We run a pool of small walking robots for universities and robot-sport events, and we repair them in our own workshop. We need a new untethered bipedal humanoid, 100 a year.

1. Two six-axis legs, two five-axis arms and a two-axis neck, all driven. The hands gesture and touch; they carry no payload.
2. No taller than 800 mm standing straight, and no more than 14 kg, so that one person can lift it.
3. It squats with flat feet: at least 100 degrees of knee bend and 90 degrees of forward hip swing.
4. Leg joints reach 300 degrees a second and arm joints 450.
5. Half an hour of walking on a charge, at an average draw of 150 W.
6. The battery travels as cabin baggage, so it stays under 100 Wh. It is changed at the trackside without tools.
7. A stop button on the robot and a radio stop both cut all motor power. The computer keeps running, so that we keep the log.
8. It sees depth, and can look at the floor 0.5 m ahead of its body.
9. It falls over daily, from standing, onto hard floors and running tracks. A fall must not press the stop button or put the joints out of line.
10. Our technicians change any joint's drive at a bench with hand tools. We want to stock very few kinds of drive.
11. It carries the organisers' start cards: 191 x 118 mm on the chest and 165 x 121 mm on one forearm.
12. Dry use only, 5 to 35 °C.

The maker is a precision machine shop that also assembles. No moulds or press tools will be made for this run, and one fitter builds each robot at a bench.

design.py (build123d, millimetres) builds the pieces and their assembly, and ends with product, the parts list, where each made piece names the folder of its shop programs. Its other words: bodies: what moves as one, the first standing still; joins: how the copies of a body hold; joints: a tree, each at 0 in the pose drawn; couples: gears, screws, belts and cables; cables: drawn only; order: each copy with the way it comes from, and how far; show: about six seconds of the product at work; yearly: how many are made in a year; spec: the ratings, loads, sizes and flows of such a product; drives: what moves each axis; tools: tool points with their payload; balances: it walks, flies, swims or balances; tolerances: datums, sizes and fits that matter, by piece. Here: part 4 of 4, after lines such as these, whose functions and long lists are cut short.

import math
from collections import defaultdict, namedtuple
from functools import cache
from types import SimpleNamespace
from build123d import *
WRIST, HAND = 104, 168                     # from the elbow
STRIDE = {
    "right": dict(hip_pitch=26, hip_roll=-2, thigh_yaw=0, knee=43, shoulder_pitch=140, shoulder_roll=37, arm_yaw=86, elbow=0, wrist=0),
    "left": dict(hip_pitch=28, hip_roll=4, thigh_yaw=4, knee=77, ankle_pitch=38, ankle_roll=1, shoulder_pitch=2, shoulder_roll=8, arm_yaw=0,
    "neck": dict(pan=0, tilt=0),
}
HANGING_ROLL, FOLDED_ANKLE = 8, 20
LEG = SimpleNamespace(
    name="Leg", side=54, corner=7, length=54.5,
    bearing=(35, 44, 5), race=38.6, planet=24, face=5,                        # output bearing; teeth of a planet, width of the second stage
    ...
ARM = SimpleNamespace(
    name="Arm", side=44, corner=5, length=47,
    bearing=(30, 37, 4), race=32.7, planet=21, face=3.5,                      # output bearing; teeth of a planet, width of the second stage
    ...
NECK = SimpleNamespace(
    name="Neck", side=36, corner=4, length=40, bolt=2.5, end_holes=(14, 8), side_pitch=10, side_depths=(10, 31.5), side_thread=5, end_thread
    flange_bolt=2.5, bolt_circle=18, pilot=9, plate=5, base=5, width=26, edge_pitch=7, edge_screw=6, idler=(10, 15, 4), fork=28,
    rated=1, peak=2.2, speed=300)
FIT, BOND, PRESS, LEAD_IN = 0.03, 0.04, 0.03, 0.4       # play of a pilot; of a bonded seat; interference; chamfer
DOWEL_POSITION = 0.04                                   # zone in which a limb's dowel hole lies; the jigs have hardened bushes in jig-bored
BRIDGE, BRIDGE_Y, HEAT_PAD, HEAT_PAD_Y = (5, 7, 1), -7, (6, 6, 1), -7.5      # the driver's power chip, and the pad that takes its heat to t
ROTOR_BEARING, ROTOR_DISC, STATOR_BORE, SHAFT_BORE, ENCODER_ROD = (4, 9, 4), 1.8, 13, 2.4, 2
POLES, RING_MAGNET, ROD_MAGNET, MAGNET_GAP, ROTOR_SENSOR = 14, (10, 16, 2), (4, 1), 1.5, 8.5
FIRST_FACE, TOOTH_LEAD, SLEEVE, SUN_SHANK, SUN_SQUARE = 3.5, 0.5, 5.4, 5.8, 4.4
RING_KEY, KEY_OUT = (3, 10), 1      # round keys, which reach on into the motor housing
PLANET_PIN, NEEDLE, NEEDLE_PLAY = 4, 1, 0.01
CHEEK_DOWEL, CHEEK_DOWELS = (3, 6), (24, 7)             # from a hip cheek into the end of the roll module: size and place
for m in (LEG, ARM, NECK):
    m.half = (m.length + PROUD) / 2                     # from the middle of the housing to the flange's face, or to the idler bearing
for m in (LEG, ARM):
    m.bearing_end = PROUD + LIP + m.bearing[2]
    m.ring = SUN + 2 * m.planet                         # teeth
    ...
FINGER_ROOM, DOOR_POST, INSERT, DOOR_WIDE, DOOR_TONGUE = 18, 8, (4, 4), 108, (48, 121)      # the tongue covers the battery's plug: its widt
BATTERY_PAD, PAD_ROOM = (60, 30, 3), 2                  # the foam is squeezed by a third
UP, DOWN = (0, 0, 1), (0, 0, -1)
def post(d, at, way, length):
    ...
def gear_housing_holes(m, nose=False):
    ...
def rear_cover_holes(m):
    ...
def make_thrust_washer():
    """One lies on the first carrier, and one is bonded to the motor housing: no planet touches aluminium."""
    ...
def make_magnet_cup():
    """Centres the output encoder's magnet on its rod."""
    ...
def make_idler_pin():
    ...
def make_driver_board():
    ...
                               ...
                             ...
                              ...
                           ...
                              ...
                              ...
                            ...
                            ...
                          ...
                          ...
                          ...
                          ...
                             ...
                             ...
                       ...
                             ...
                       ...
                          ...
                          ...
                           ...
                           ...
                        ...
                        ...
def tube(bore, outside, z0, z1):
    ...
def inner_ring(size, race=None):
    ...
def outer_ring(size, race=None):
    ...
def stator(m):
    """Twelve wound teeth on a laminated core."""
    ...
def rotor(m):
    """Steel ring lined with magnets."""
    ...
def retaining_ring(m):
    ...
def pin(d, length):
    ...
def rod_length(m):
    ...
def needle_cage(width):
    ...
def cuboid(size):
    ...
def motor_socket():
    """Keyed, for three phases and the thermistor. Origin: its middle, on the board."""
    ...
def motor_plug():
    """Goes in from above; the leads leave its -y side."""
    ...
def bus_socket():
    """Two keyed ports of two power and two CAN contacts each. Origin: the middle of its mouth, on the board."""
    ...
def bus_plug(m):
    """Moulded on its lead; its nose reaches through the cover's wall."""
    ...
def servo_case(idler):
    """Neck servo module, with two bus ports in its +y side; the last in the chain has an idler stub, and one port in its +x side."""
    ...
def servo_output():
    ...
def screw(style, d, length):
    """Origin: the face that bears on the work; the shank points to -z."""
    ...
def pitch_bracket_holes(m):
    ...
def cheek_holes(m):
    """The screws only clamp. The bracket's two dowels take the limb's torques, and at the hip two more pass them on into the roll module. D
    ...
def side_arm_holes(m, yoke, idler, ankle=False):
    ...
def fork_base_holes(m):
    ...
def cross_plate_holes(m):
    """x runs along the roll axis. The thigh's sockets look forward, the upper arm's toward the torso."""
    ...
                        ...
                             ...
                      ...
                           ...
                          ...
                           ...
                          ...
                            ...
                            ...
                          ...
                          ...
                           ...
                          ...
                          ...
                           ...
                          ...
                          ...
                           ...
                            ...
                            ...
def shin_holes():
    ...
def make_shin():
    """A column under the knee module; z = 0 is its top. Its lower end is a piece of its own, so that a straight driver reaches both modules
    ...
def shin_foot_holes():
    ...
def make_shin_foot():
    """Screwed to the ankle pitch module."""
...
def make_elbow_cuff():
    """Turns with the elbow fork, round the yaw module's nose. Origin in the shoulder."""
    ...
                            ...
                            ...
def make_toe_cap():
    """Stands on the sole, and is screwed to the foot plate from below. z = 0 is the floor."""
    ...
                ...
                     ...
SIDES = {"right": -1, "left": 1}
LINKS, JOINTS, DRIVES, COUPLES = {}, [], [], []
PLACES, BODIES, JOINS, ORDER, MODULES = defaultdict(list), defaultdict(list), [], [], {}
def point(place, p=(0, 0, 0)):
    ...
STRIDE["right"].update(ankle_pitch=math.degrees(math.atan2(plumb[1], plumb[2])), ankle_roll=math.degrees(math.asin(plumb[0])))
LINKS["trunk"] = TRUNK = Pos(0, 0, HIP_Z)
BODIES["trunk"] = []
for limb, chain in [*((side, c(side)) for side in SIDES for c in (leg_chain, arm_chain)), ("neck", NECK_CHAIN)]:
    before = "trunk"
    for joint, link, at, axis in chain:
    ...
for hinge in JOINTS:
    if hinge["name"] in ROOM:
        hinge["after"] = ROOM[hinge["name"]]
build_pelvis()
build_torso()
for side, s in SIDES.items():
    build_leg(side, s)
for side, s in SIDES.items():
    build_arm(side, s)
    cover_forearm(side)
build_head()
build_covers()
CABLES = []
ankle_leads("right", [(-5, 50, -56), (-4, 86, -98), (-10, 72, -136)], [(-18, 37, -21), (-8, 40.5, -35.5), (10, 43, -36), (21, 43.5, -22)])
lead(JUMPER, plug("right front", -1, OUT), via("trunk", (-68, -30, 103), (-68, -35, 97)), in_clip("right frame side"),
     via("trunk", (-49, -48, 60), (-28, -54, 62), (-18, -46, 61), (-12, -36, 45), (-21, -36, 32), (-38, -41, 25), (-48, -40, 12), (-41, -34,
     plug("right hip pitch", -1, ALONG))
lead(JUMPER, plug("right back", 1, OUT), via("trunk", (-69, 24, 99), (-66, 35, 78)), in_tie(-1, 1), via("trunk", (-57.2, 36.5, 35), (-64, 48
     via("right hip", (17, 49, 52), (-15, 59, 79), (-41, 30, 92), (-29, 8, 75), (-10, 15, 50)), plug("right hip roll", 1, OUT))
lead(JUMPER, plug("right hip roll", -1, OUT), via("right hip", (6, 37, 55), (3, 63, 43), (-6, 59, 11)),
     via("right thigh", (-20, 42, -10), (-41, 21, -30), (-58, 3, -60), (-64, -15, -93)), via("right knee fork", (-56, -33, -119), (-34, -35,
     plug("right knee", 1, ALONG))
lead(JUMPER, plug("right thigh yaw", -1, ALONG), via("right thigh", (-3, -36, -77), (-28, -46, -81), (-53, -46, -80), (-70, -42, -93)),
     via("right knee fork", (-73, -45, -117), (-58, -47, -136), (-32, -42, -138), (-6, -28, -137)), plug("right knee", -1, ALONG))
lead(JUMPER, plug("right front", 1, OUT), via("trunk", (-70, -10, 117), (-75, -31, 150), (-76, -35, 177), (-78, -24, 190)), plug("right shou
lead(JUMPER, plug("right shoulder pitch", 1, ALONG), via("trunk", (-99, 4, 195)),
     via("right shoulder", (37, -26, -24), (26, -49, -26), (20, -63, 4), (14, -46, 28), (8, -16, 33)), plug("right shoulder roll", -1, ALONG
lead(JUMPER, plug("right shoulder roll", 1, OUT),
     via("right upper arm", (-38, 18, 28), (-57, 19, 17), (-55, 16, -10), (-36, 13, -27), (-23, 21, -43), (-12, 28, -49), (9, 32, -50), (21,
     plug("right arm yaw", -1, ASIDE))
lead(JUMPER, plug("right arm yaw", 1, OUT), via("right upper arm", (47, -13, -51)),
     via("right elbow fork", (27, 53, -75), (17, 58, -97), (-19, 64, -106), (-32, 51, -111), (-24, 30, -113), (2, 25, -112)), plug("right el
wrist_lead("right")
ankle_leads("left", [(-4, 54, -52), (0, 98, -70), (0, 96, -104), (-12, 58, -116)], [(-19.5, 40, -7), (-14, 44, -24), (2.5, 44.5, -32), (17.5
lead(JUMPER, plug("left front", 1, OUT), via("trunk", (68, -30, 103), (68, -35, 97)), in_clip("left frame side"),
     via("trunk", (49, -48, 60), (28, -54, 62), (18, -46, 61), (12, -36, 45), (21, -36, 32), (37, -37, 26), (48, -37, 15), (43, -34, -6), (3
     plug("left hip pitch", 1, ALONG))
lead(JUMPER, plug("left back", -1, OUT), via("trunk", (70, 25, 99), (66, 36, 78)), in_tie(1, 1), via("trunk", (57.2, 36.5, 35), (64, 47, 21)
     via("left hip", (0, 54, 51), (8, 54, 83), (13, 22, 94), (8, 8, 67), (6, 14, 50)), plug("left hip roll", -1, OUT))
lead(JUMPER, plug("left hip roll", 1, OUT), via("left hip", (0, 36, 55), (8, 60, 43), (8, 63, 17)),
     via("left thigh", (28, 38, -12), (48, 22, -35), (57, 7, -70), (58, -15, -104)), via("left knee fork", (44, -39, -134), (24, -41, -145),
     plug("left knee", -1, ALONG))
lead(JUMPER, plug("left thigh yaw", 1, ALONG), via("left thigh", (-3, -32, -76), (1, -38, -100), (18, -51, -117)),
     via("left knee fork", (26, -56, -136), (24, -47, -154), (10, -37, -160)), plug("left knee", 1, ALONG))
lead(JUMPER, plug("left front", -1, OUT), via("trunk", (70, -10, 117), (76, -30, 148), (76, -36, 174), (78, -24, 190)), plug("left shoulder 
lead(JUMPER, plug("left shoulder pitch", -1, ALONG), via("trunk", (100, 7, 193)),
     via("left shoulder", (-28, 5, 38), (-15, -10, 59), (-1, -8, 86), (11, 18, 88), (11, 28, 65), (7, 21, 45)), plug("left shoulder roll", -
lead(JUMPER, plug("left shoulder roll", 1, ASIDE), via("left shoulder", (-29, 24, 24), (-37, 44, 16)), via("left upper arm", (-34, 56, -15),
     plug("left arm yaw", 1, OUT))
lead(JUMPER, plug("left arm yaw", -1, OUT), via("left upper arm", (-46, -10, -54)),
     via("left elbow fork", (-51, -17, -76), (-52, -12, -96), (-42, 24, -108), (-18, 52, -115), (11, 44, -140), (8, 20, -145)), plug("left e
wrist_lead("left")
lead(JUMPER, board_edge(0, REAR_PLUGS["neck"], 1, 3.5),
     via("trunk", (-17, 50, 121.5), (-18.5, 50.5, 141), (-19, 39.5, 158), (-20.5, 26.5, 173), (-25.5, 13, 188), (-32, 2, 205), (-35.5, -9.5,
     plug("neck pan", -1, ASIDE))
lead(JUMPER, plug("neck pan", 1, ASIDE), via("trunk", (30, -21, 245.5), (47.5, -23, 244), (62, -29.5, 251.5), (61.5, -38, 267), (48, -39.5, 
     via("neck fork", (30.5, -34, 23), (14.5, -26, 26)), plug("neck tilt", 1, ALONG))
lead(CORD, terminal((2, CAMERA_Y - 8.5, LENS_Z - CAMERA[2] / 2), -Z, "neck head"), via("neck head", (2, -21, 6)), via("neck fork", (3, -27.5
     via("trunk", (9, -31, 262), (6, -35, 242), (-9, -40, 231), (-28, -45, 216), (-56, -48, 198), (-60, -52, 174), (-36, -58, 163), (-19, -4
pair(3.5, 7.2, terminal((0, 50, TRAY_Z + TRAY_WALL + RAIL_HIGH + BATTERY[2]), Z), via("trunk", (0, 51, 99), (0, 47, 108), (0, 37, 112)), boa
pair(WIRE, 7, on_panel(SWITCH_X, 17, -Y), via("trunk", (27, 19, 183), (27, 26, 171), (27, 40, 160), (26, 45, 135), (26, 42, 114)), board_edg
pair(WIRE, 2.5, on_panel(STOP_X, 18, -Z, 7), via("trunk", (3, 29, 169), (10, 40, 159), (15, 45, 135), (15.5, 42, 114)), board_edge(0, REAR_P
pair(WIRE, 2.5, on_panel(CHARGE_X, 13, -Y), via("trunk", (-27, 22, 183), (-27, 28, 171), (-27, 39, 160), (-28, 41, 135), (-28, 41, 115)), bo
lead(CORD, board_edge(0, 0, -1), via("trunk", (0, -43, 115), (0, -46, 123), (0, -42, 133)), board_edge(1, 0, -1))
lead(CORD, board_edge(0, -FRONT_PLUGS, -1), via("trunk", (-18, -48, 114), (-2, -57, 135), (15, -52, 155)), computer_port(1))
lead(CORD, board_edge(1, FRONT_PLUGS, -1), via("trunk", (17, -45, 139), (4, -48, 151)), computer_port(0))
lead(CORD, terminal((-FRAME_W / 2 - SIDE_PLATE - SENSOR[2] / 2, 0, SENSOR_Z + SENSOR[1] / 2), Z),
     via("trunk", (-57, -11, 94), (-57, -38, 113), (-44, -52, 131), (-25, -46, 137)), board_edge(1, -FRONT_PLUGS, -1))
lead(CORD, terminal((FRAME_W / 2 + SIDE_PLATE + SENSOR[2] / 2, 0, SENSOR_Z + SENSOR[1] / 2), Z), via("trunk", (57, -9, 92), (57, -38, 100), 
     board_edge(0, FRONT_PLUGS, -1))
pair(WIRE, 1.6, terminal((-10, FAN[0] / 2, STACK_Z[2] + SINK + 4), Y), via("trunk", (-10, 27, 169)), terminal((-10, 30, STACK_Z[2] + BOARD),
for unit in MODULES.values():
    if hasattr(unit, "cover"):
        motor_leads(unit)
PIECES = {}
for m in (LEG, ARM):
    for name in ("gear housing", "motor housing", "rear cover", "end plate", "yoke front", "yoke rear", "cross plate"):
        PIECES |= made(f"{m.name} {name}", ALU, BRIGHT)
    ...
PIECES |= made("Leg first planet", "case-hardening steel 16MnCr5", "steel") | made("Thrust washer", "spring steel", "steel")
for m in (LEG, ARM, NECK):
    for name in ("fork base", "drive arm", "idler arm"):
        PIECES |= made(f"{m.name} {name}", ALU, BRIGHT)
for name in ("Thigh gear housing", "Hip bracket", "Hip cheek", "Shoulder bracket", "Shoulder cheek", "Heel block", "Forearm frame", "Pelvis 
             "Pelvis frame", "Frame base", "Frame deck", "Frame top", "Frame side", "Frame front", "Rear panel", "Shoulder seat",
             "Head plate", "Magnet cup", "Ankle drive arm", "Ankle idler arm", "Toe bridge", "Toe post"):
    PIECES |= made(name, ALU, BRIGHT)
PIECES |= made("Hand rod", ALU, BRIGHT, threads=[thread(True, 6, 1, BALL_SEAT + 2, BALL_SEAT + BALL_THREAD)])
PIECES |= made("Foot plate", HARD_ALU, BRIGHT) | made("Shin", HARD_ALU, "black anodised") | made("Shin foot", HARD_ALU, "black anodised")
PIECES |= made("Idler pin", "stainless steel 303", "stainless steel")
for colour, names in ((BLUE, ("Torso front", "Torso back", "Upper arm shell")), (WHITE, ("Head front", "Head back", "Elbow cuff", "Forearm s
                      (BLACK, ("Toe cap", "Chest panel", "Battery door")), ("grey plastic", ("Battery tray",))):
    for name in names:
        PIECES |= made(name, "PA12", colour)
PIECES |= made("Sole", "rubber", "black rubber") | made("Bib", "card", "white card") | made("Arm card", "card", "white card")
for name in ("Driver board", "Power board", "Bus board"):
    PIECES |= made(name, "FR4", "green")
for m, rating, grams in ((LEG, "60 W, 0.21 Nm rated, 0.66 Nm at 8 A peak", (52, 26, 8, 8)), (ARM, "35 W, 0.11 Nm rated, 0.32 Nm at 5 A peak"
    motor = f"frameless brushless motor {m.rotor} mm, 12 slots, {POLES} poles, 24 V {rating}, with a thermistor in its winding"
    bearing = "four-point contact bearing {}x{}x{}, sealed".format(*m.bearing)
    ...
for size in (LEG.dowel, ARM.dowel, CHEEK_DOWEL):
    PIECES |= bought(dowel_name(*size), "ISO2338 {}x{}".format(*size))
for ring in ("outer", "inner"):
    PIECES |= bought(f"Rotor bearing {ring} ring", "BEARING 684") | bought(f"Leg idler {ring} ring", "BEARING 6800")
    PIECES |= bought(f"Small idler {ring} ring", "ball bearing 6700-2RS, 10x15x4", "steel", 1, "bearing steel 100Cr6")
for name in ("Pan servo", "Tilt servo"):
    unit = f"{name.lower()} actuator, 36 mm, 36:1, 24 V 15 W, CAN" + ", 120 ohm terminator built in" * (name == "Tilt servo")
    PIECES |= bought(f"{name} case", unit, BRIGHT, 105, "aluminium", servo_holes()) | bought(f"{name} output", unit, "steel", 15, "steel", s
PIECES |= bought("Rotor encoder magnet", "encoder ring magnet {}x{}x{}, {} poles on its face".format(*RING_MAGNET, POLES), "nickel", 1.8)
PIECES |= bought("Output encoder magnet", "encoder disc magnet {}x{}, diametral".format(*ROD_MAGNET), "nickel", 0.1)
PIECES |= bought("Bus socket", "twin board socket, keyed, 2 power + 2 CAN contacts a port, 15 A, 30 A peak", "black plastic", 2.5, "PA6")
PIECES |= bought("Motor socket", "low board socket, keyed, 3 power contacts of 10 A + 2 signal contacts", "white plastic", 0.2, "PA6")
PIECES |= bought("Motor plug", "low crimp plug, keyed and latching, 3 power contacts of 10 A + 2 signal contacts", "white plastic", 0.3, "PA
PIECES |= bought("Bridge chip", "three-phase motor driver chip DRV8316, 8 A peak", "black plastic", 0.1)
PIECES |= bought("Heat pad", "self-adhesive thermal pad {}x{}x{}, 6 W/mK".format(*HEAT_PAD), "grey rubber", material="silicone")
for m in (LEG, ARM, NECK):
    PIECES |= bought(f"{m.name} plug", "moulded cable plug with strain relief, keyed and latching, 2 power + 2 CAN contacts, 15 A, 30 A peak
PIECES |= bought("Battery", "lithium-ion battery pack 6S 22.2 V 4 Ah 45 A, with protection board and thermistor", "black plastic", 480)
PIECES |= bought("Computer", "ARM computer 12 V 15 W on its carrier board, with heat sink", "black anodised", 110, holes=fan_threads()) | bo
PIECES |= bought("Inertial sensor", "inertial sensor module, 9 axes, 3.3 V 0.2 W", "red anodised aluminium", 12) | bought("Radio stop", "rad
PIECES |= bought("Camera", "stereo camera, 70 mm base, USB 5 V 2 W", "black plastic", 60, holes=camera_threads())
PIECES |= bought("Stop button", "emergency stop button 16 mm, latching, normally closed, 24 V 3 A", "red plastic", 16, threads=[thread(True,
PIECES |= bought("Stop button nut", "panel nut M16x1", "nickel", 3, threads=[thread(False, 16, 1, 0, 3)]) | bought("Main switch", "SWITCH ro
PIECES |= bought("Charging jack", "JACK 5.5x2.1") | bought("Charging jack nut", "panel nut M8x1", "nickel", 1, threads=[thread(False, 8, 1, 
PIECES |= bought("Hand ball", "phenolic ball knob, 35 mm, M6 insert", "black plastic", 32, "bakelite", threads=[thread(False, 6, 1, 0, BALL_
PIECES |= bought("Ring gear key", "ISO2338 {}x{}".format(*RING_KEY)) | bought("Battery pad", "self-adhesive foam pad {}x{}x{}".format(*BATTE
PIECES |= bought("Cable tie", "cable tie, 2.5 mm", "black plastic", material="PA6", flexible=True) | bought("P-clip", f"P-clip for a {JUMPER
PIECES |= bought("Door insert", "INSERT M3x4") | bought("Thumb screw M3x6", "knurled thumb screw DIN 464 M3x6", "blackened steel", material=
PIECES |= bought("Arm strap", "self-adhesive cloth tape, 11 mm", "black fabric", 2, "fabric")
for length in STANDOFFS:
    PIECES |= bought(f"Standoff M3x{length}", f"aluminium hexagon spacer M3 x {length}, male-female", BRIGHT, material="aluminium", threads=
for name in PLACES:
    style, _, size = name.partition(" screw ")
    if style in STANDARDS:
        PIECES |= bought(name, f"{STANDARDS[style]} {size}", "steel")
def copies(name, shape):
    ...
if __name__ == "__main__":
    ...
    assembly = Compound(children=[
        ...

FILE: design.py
        *copies("Leg yoke rear", make_leg_yoke_rear()),  # Leg yoke rear
        *copies("Leg cross plate", make_leg_cross_plate()),  # Leg cross plate
        *copies("Leg output flange", make_leg_output_flange()),  # Leg output flange
        *copies("Leg rotor shaft", make_leg_rotor_shaft()),  # Leg rotor shaft
        *copies("Leg planet", make_leg_planet()),  # Leg planet
        *copies("Leg first sun", make_leg_first_sun()),  # Leg first sun
        *copies("Leg second sun", make_leg_second_sun()),  # Leg second sun
        *copies("Leg ring gear", make_leg_ring_gear()),  # Leg ring gear
        *copies("Leg carrier", make_leg_carrier()),  # Leg carrier
        *copies("Leg first planet", make_leg_first_planet()),  # Leg first planet
        *copies("Leg end plate", make_leg_end_plate()),  # Leg end plate
        *copies("Leg thrust plate", make_leg_thrust_plate()),  # Leg thrust plate
        *copies("Arm gear housing", make_arm_gear_housing()),  # Arm gear housing
        *copies("Arm motor housing", make_arm_motor_housing()),  # Arm motor housing
        *copies("Arm rear cover", make_arm_rear_cover()),  # Arm rear cover
        *copies("Arm yoke front", make_arm_yoke_front()),  # Arm yoke front
        *copies("Arm yoke rear", make_arm_yoke_rear()),  # Arm yoke rear
        *copies("Arm cross plate", make_arm_cross_plate()),  # Arm cross plate
        *copies("Arm output flange", make_arm_output_flange()),  # Arm output flange
        *copies("Arm rotor shaft", make_arm_rotor_shaft()),  # Arm rotor shaft
        *copies("Arm planet", make_arm_planet()),  # Arm planet
        *copies("Arm first sun", make_arm_first_sun()),  # Arm first sun
        *copies("Arm second sun", make_arm_second_sun()),  # Arm second sun
        *copies("Arm ring gear", make_arm_ring_gear()),  # Arm ring gear
        *copies("Arm carrier", make_arm_carrier()),  # Arm carrier
        *copies("Arm end plate", make_arm_end_plate()),  # Arm end plate
        *copies("Arm thrust plate", make_arm_thrust_plate()),  # Arm thrust plate
        *copies("Thrust washer", make_thrust_washer()),  # Thrust washer
        *copies("Magnet cup", make_magnet_cup()),  # Magnet cup
        *copies("Leg fork base", make_leg_fork_base()),  # Leg fork base
        *copies("Leg drive arm", make_leg_drive_arm()),  # Leg drive arm
        *copies("Leg idler arm", make_leg_idler_arm()),  # Leg idler arm
        *copies("Arm fork base", make_arm_fork_base()),  # Arm fork base
        *copies("Arm drive arm", make_arm_drive_arm()),  # Arm drive arm
        *copies("Arm idler arm", make_arm_idler_arm()),  # Arm idler arm
        *copies("Neck fork base", make_neck_fork_base()),  # Neck fork base
        *copies("Neck drive arm", make_neck_drive_arm()),  # Neck drive arm
        *copies("Neck idler arm", make_neck_idler_arm()),  # Neck idler arm
        *copies("Thigh gear housing", make_thigh_gear_housing()),  # Thigh gear housing
        *copies("Hip bracket", make_hip_bracket()),  # Hip bracket
        *copies("Hip cheek", make_hip_cheek()),  # Hip cheek
        *copies("Shoulder bracket", make_shoulder_bracket()),  # Shoulder bracket
        *copies("Shoulder cheek", make_shoulder_cheek()),  # Shoulder cheek
        *copies("Heel block", make_heel_block()),  # Heel block
        *copies("Forearm frame", make_forearm_frame()),  # Forearm frame
        *copies("Pelvis top", make_pelvis_top()),  # Pelvis top
        *copies("Pelvis bottom", make_pelvis_bottom()),  # Pelvis bottom
        *copies("Pelvis frame", make_pelvis_frame()),  # Pelvis frame
        *copies("Frame base", make_frame_base()),  # Frame base
        *copies("Frame deck", make_frame_deck()),  # Frame deck
        *copies("Frame top", make_frame_top()),  # Frame top
        *copies("Frame side", make_frame_side()),  # Frame side
        *copies("Frame front", make_frame_front()),  # Frame front
        *copies("Shoulder seat", make_shoulder_seat()),  # Shoulder seat
        *copies("Head plate", make_head_plate()),  # Head plate
        *copies("Hand rod", make_hand_rod()),  # Hand rod
        *copies("Foot plate", make_foot_plate()),  # Foot plate
        *copies("Shin", make_shin()),  # Shin
        *copies("Shin foot", make_shin_foot()),  # Shin foot
        *copies("Ankle drive arm", make_ankle_drive_arm()),  # Ankle drive arm
        *copies("Ankle idler arm", make_ankle_idler_arm()),  # Ankle idler arm
        *copies("Toe bridge", make_toe_bridge()),  # Toe bridge
        *copies("Toe post", make_toe_post()),  # Toe post
        *copies("Idler pin", make_idler_pin()),  # Idler pin
        *copies("Rear panel", make_rear_panel()),  # Rear panel
        *copies("Torso front", make_torso_front()),  # Torso front
        *copies("Torso back", make_torso_back()),  # Torso back
        *copies("Upper arm shell", make_upper_arm_shell()),  # Upper arm shell
        *copies("Head front", make_head_front()),  # Head front
        *copies("Head back", make_head_back()),  # Head back
        *copies("Elbow cuff", make_elbow_cuff()),  # Elbow cuff
        *copies("Forearm shell A", make_forearm_shell_a()),  # Forearm shell A
        *copies("Forearm shell B", make_forearm_shell_b()),  # Forearm shell B
        *copies("Toe cap", make_toe_cap()),  # Toe cap
        *copies("Chest panel", make_chest_panel()),  # Chest panel
        *copies("Battery door", make_battery_door()),  # Battery door
        *copies("Battery tray", make_battery_tray()),  # Battery tray
        *copies("Sole", make_sole()),  # Sole
        *copies("Bib", make_bib()),  # Bib
        *copies("Arm card", make_arm_card()),  # Arm card
        *copies("Driver board", make_driver_board()),  # Driver board
        *copies("Power board", make_power_board()),  # Power board
        *copies("Bus board", make_bus_board()),  # Bus board
        *copies("Leg stator", stator(LEG)),  # Leg stator
        *copies("Leg rotor", rotor(LEG)),  # Leg rotor
        *copies("Leg output bearing outer ring", outer_ring(LEG.bearing, LEG.race)),  # Leg output bearing outer ring
        *copies("Leg output bearing inner ring", inner_ring(LEG.bearing, LEG.race)),  # Leg output bearing inner ring
        *copies("Leg retaining ring", retaining_ring(LEG)),  # Leg retaining ring
        *copies("Leg output pin", pin(PLANET_PIN, LEG.output_pin)),  # Leg output pin
        *copies("Leg planet pin", pin(PLANET_PIN, LEG.planet_pin)),  # Leg planet pin
        *copies("Leg encoder rod", pin(ENCODER_ROD, rod_length(LEG))),  # Leg encoder rod
        *copies("Arm stator", stator(ARM)),  # Arm stator
        *copies("Arm rotor", rotor(ARM)),  # Arm rotor
        *copies("Arm output bearing outer ring", outer_ring(ARM.bearing, ARM.race)),  # Arm output bearing outer ring
        *copies("Arm output bearing inner ring", inner_ring(ARM.bearing, ARM.race)),  # Arm output bearing inner ring
        *copies("Arm retaining ring", retaining_ring(ARM)),  # Arm retaining ring
        *copies("Arm output pin", pin(PLANET_PIN, ARM.output_pin)),  # Arm output pin
        *copies("Arm planet pin", pin(PLANET_PIN, ARM.planet_pin)),  # Arm planet pin
        *copies("Arm encoder rod", pin(ENCODER_ROD, rod_length(ARM))),  # Arm encoder rod
        *copies("Rotor bearing outer ring", outer_ring(ROTOR_BEARING)),  # Rotor bearing outer ring
        *copies("Leg idler outer ring", outer_ring(LEG.idler)),  # Leg idler outer ring
        *copies("Small idler outer ring", outer_ring(ARM.idler)),  # Small idler outer ring
        *copies("Rotor bearing inner ring", inner_ring(ROTOR_BEARING)),  # Rotor bearing inner ring
        *copies("Leg idler inner ring", inner_ring(LEG.idler)),  # Leg idler inner ring
        *copies("Small idler inner ring", inner_ring(ARM.idler)),  # Small idler inner ring
        *copies("Pan servo case", servo_case(False)),  # Pan servo case
        *copies("Pan servo output", servo_output()),  # Pan servo output
        *copies("Tilt servo case", servo_case(True)),  # Tilt servo case
        *copies("Tilt servo output", servo_output()),  # Tilt servo output
        *copies("Rotor encoder magnet", tube(*RING_MAGNET[:2], 0, RING_MAGNET[2])),  # Rotor encoder magnet
        *copies("Output encoder magnet", post(ROD_MAGNET[0], (0, 0, 0), UP, ROD_MAGNET[1])),  # Output encoder magnet
        *copies("Needle cage 4x6x5", needle_cage(LEG.face)),  # Needle cage 4x6x5
        *copies("Needle cage 4x6x3.5", needle_cage(FIRST_FACE)),  # Needle cage 4x6x3.5
        *copies("Motor socket", motor_socket()),  # Motor socket
        *copies("Motor plug", motor_plug()),  # Motor plug
        *copies("Bridge chip", cuboid(BRIDGE)),  # Bridge chip
        *copies("Heat pad", cuboid(HEAT_PAD)),  # Heat pad
        *copies("Bus socket", bus_socket()),  # Bus socket
        *copies("Leg plug", bus_plug(LEG)),  # Leg plug
        *copies("Arm plug", bus_plug(ARM)),  # Arm plug
        *copies("Neck plug", bus_plug(NECK)),  # Neck plug
        *copies("Leg terminator", bus_plug(LEG)),  # Leg terminator
        *copies("Arm terminator", bus_plug(ARM)),  # Arm terminator
        *copies("Battery", battery()),  # Battery
        *copies("Computer", computer()),  # Computer
        *copies("Fan", fan()),  # Fan
        *copies("Inertial sensor", sensor_case()),  # Inertial sensor
        *copies("Radio stop", sensor_case()),  # Radio stop
        *copies("Camera", camera()),  # Camera
        *copies("Stop button", stop_button()),  # Stop button
        *copies("Stop button nut", nut(16, 19, 3)),  # Stop button nut
        *copies("Main switch", main_switch()),  # Main switch
        *copies("Charging jack", charge_jack()),  # Charging jack
        *copies("Charging jack nut", nut(8, 11, 2)),  # Charging jack nut
        *copies("Waist dowel", pin(4, 10)),  # Waist dowel
        *copies("Hand ball", hand_ball()),  # Hand ball
        *copies("Ring gear key", pin(*RING_KEY)),  # Ring gear key
        *copies("Dowel 3x8", pin(*LEG.dowel)),  # Dowel 3x8
        *copies("Dowel 3x6", pin(*CHEEK_DOWEL)),  # Dowel 3x6
        *copies("Dowel 2.5x6", pin(*ARM.dowel)),  # Dowel 2.5x6
        *copies("Battery pad", cuboid(BATTERY_PAD)),  # Battery pad
        *copies("Door insert", tube(3, INSERT[0], -INSERT[1], 0)),  # Door insert
        *copies("P-clip", p_clip()),  # P-clip
        *copies("Cable tie", cable_tie()),  # Cable tie
        *copies("Arm strap", strap()),  # Arm strap
        *copies("Standoff M3x6", standoff(6)),  # Standoff M3x6
        *copies("Standoff M3x25", standoff(25)),  # Standoff M3x25
        *copies("Standoff M3x18", standoff(18)),  # Standoff M3x18
        *copies("Button screw M2.5x8", screw("Button", 2.5, 8)),  # Button screw M2.5x8
        *copies("Button screw M3x12", screw("Button", 3, 12)),  # Button screw M3x12
        *copies("Button screw M3x8", screw("Button", 3, 8)),  # Button screw M3x8
        *copies("Cap screw M2.5x12", screw("Cap", 2.5, 12)),  # Cap screw M2.5x12
        *copies("Cap screw M2.5x25", screw("Cap", 2.5, 25)),  # Cap screw M2.5x25
        *copies("Cap screw M2.5x40", screw("Cap", 2.5, 40)),  # Cap screw M2.5x40
        *copies("Cap screw M2.5x6", screw("Cap", 2.5, 6)),  # Cap screw M2.5x6
        *copies("Cap screw M2.5x8", screw("Cap", 2.5, 8)),  # Cap screw M2.5x8
        *copies("Cap screw M2x4", screw("Cap", 2, 4)),  # Cap screw M2x4
        *copies("Cap screw M3x10", screw("Cap", 3, 10)),  # Cap screw M3x10
        *copies("Cap screw M3x16", screw("Cap", 3, 16)),  # Cap screw M3x16
        *copies("Cap screw M3x30", screw("Cap", 3, 30)),  # Cap screw M3x30
        *copies("Cap screw M3x45", screw("Cap", 3, 45)),  # Cap screw M3x45
        *copies("Cap screw M3x6", screw("Cap", 3, 6)),  # Cap screw M3x6
        *copies("Cap screw M3x8", screw("Cap", 3, 8)),  # Cap screw M3x8
        *copies("Cap screw M4x10", screw("Cap", 4, 10)),  # Cap screw M4x10
        *copies("Cap screw M4x16", screw("Cap", 4, 16)),  # Cap screw M4x16
        *copies("Cap screw M4x8", screw("Cap", 4, 8)),  # Cap screw M4x8
        *copies("Countersunk screw M2.5x8", screw("Countersunk", 2.5, 8)),  # Countersunk screw M2.5x8
        *copies("Countersunk screw M3x12", screw("Countersunk", 3, 12)),  # Countersunk screw M3x12
        *copies("Countersunk screw M3x25", screw("Countersunk", 3, 25)),  # Countersunk screw M3x25
        *copies("Countersunk screw M3x8", screw("Countersunk", 3, 8)),  # Countersunk screw M3x8
        *copies("Tapping screw 2.9x9.5", screw("Tapping", 2.9, 9.5)),  # Tapping screw 2.9x9.5
        *copies("Thumb screw M3x6", screw("Thumb", 3, 6)),  # Thumb screw M3x6
    ])

CARRY, PUSH, SWING, STRIKE = (26, 44), (12, 47), (44, 86), (35, 39)
GAIT = [(PUSH, STRIKE), (SWING, CARRY), (STRIKE, PUSH), (CARRY, SWING)]


def beat(k):
    wave, look = (k + 1) % 2, math.sin(math.pi * k / 5.5)
    angles = {"neck": dict(pan=55 * look, tilt=15 * wave - 5)}
    for side, phase in zip(SIDES, GAIT[k % 4]):
        (hip, knee), free = phase, phase is SWING
        angles[side] = dict(hip_pitch=hip, hip_roll=8 * free, thigh_yaw=14 * free, knee=knee, ankle_pitch=knee - hip, ankle_roll=-8 * free)
    ahead = (-1, 0, 1, 0)[k % 4]
    angles["left"].update(shoulder_pitch=15 + 30 * ahead, shoulder_roll=2 * HANGING_ROLL, arm_yaw=12 - 10 * ahead, elbow=85 + 10 * ahead, wrist=60 * ahead)
    angles["right"].update(shoulder_pitch=132 + 8 * wave, shoulder_roll=37 + 20 * wave, arm_yaw=86 - 20 * wave, elbow=5 + 40 * wave, wrist=90 * wave - 45)
    return {f"{limb} {joint.replace('_', ' ')}": round(angle - STRIDE[limb][joint], 1) for limb in angles for joint, angle in angles[limb].items()}


def dowel_positions():
    """In the limbs both dowels of a pair carry torque, so neither can stand in a slot: their reamed holes are held in close positions."""
    holes = {"Hip bracket": pitch_bracket_holes(LEG), "Shoulder bracket": pitch_bracket_holes(ARM), "Hip cheek": cheek_holes(LEG), "Shoulder cheek": cheek_holes(ARM),
             "Leg rear cover": rear_cover_holes(LEG), "Shin": shin_holes(), "Shin foot": shin_foot_holes(), "Toe bridge": toe_bridge_holes(), "Forearm frame": forearm_frame_holes(),
             "Ankle drive arm": side_arm_holes(LEG, False, False, ankle=True), "Ankle idler arm": side_arm_holes(LEG, False, True, ankle=True)}
    for m in (LEG, ARM):
        holes |= {f"{m.name} gear housing": gear_housing_holes(m), f"{m.name} cross plate": cross_plate_holes(m), f"{m.name} fork base": fork_base_holes(m),
                  f"{m.name} yoke front": side_arm_holes(m, True, False), f"{m.name} yoke rear": side_arm_holes(m, True, True),
                  f"{m.name} drive arm": side_arm_holes(m, False, False), f"{m.name} idler arm": side_arm_holes(m, False, True)}
    sockets = [size + FIT for size, _ in (LEG.dowel, ARM.dowel, CHEEK_DOWEL)]
    middle = lambda h: [round(p + w * h.depth / 2, 2) for p, w in zip(h.at, h.way)]
    return {piece: {"general": "ISO 2768-mK", "features": [{"at": middle(h), "size": "H7", "position": DOWEL_POSITION} for h in listed if h.dowel or h.d in sockets]}
            for piece, listed in holes.items()}

product = {
    "name": "Small bipedal humanoid robot",
    "yearly": 100,
    "balances": True,
    "pieces": PIECES,
    "bodies": dict(BODIES),
    "joins": JOINS,
    "tolerances": dowel_positions(),
    "joints": JOINTS,
    "couples": COUPLES,
    "drives": DRIVES,
    "tools": [{"on": f"Hand ball-{k + 1}", "at": point(LINKS[f"{side} hand"], (0, 0, WRIST - HAND)), "payload_kg": 0} for k, side in enumerate(SIDES)],      # the balls grip nothing
    # Rails. Battery: 22.2 V, 45 A peak, through a 30 A blade fuse in a holder on the power board. The controller shares 40 A out among the drives.
    #   Motor rail, 22.2 V: behind three MOSFETs and, in series, a 40 A relay. Both are shut only while main switch, stop button and radio stop are all closed.
    #     The MOSFETs cut in 0.1 ms; the relay follows without current, or cuts if they have failed. The bus board reads the point between them at each stop.
    #     Each of the eight limb ports has a 15 A fuse, and the neck's port a 3 A fuse.
    #   12 V, 3 A: step-down converter on the power board, for computer, fan, bus board and radio stop; it stays on when the drives are cut.
    #   5 V, 0.5 A: the computer's USB, for the camera. 3.3 V: regulators on the bus board, for the inertial sensor too, and on each driver board.
    # Drives. Each of the 22 limb motors has three phase wires and two thermistor wires, in one plug, to the driver board under its cover: 8 A peak in the legs, 5 A in the arms.
    #   The driver lowers the current as the winding passes 100 C. On this rail a leg motor reaches 2200 rpm and an arm motor 2850: 360 and 540 degrees a second at the joints.
    #   That board also carries the rotor encoder and the output encoder, both MA732. No joint has a brake. The neck servos have drivers of their own.
    # Jumpers carry the motor rail and a CAN pair. Plugs and leads bear 15 A, and 30 A at a peak. From each side of the power board, with rated and peak current:
    #   hip pitch, 2.7 and 8 A; shoulder pitch - shoulder roll - arm yaw - elbow - wrist, 7.5 and 25 A. These two chains are one CAN bus.
    #   hip roll - knee - thigh yaw, 8 and 24 A; ankle pitch - ankle roll, 5.4 and 16 A. These two are another. Each chain's last module has a terminator plug.
    #   Neck: power board - pan - tilt, 1.4 A; its terminators are on the bus board and in the tilt servo.
    # Signals. The five CAN pairs pass the power board to the bus board, which reads the inertial sensor and reports to the computer by USB.
    #   Camera: USB to the computer. Fan: two wires to the computer's header. Charging jack: two wires to the battery's side of the power board.
    "cables": CABLES,
    "order": ORDER,
    "show": [{"move": beat(k), "seconds": 0.5} for k in range(11)] + [{"move": dict.fromkeys(beat(0), 0), "seconds": 0.5}],
    "spec": {"grams": 12600, "volts": 22.2, "watts": 150, "run_hours": 0.5},
}
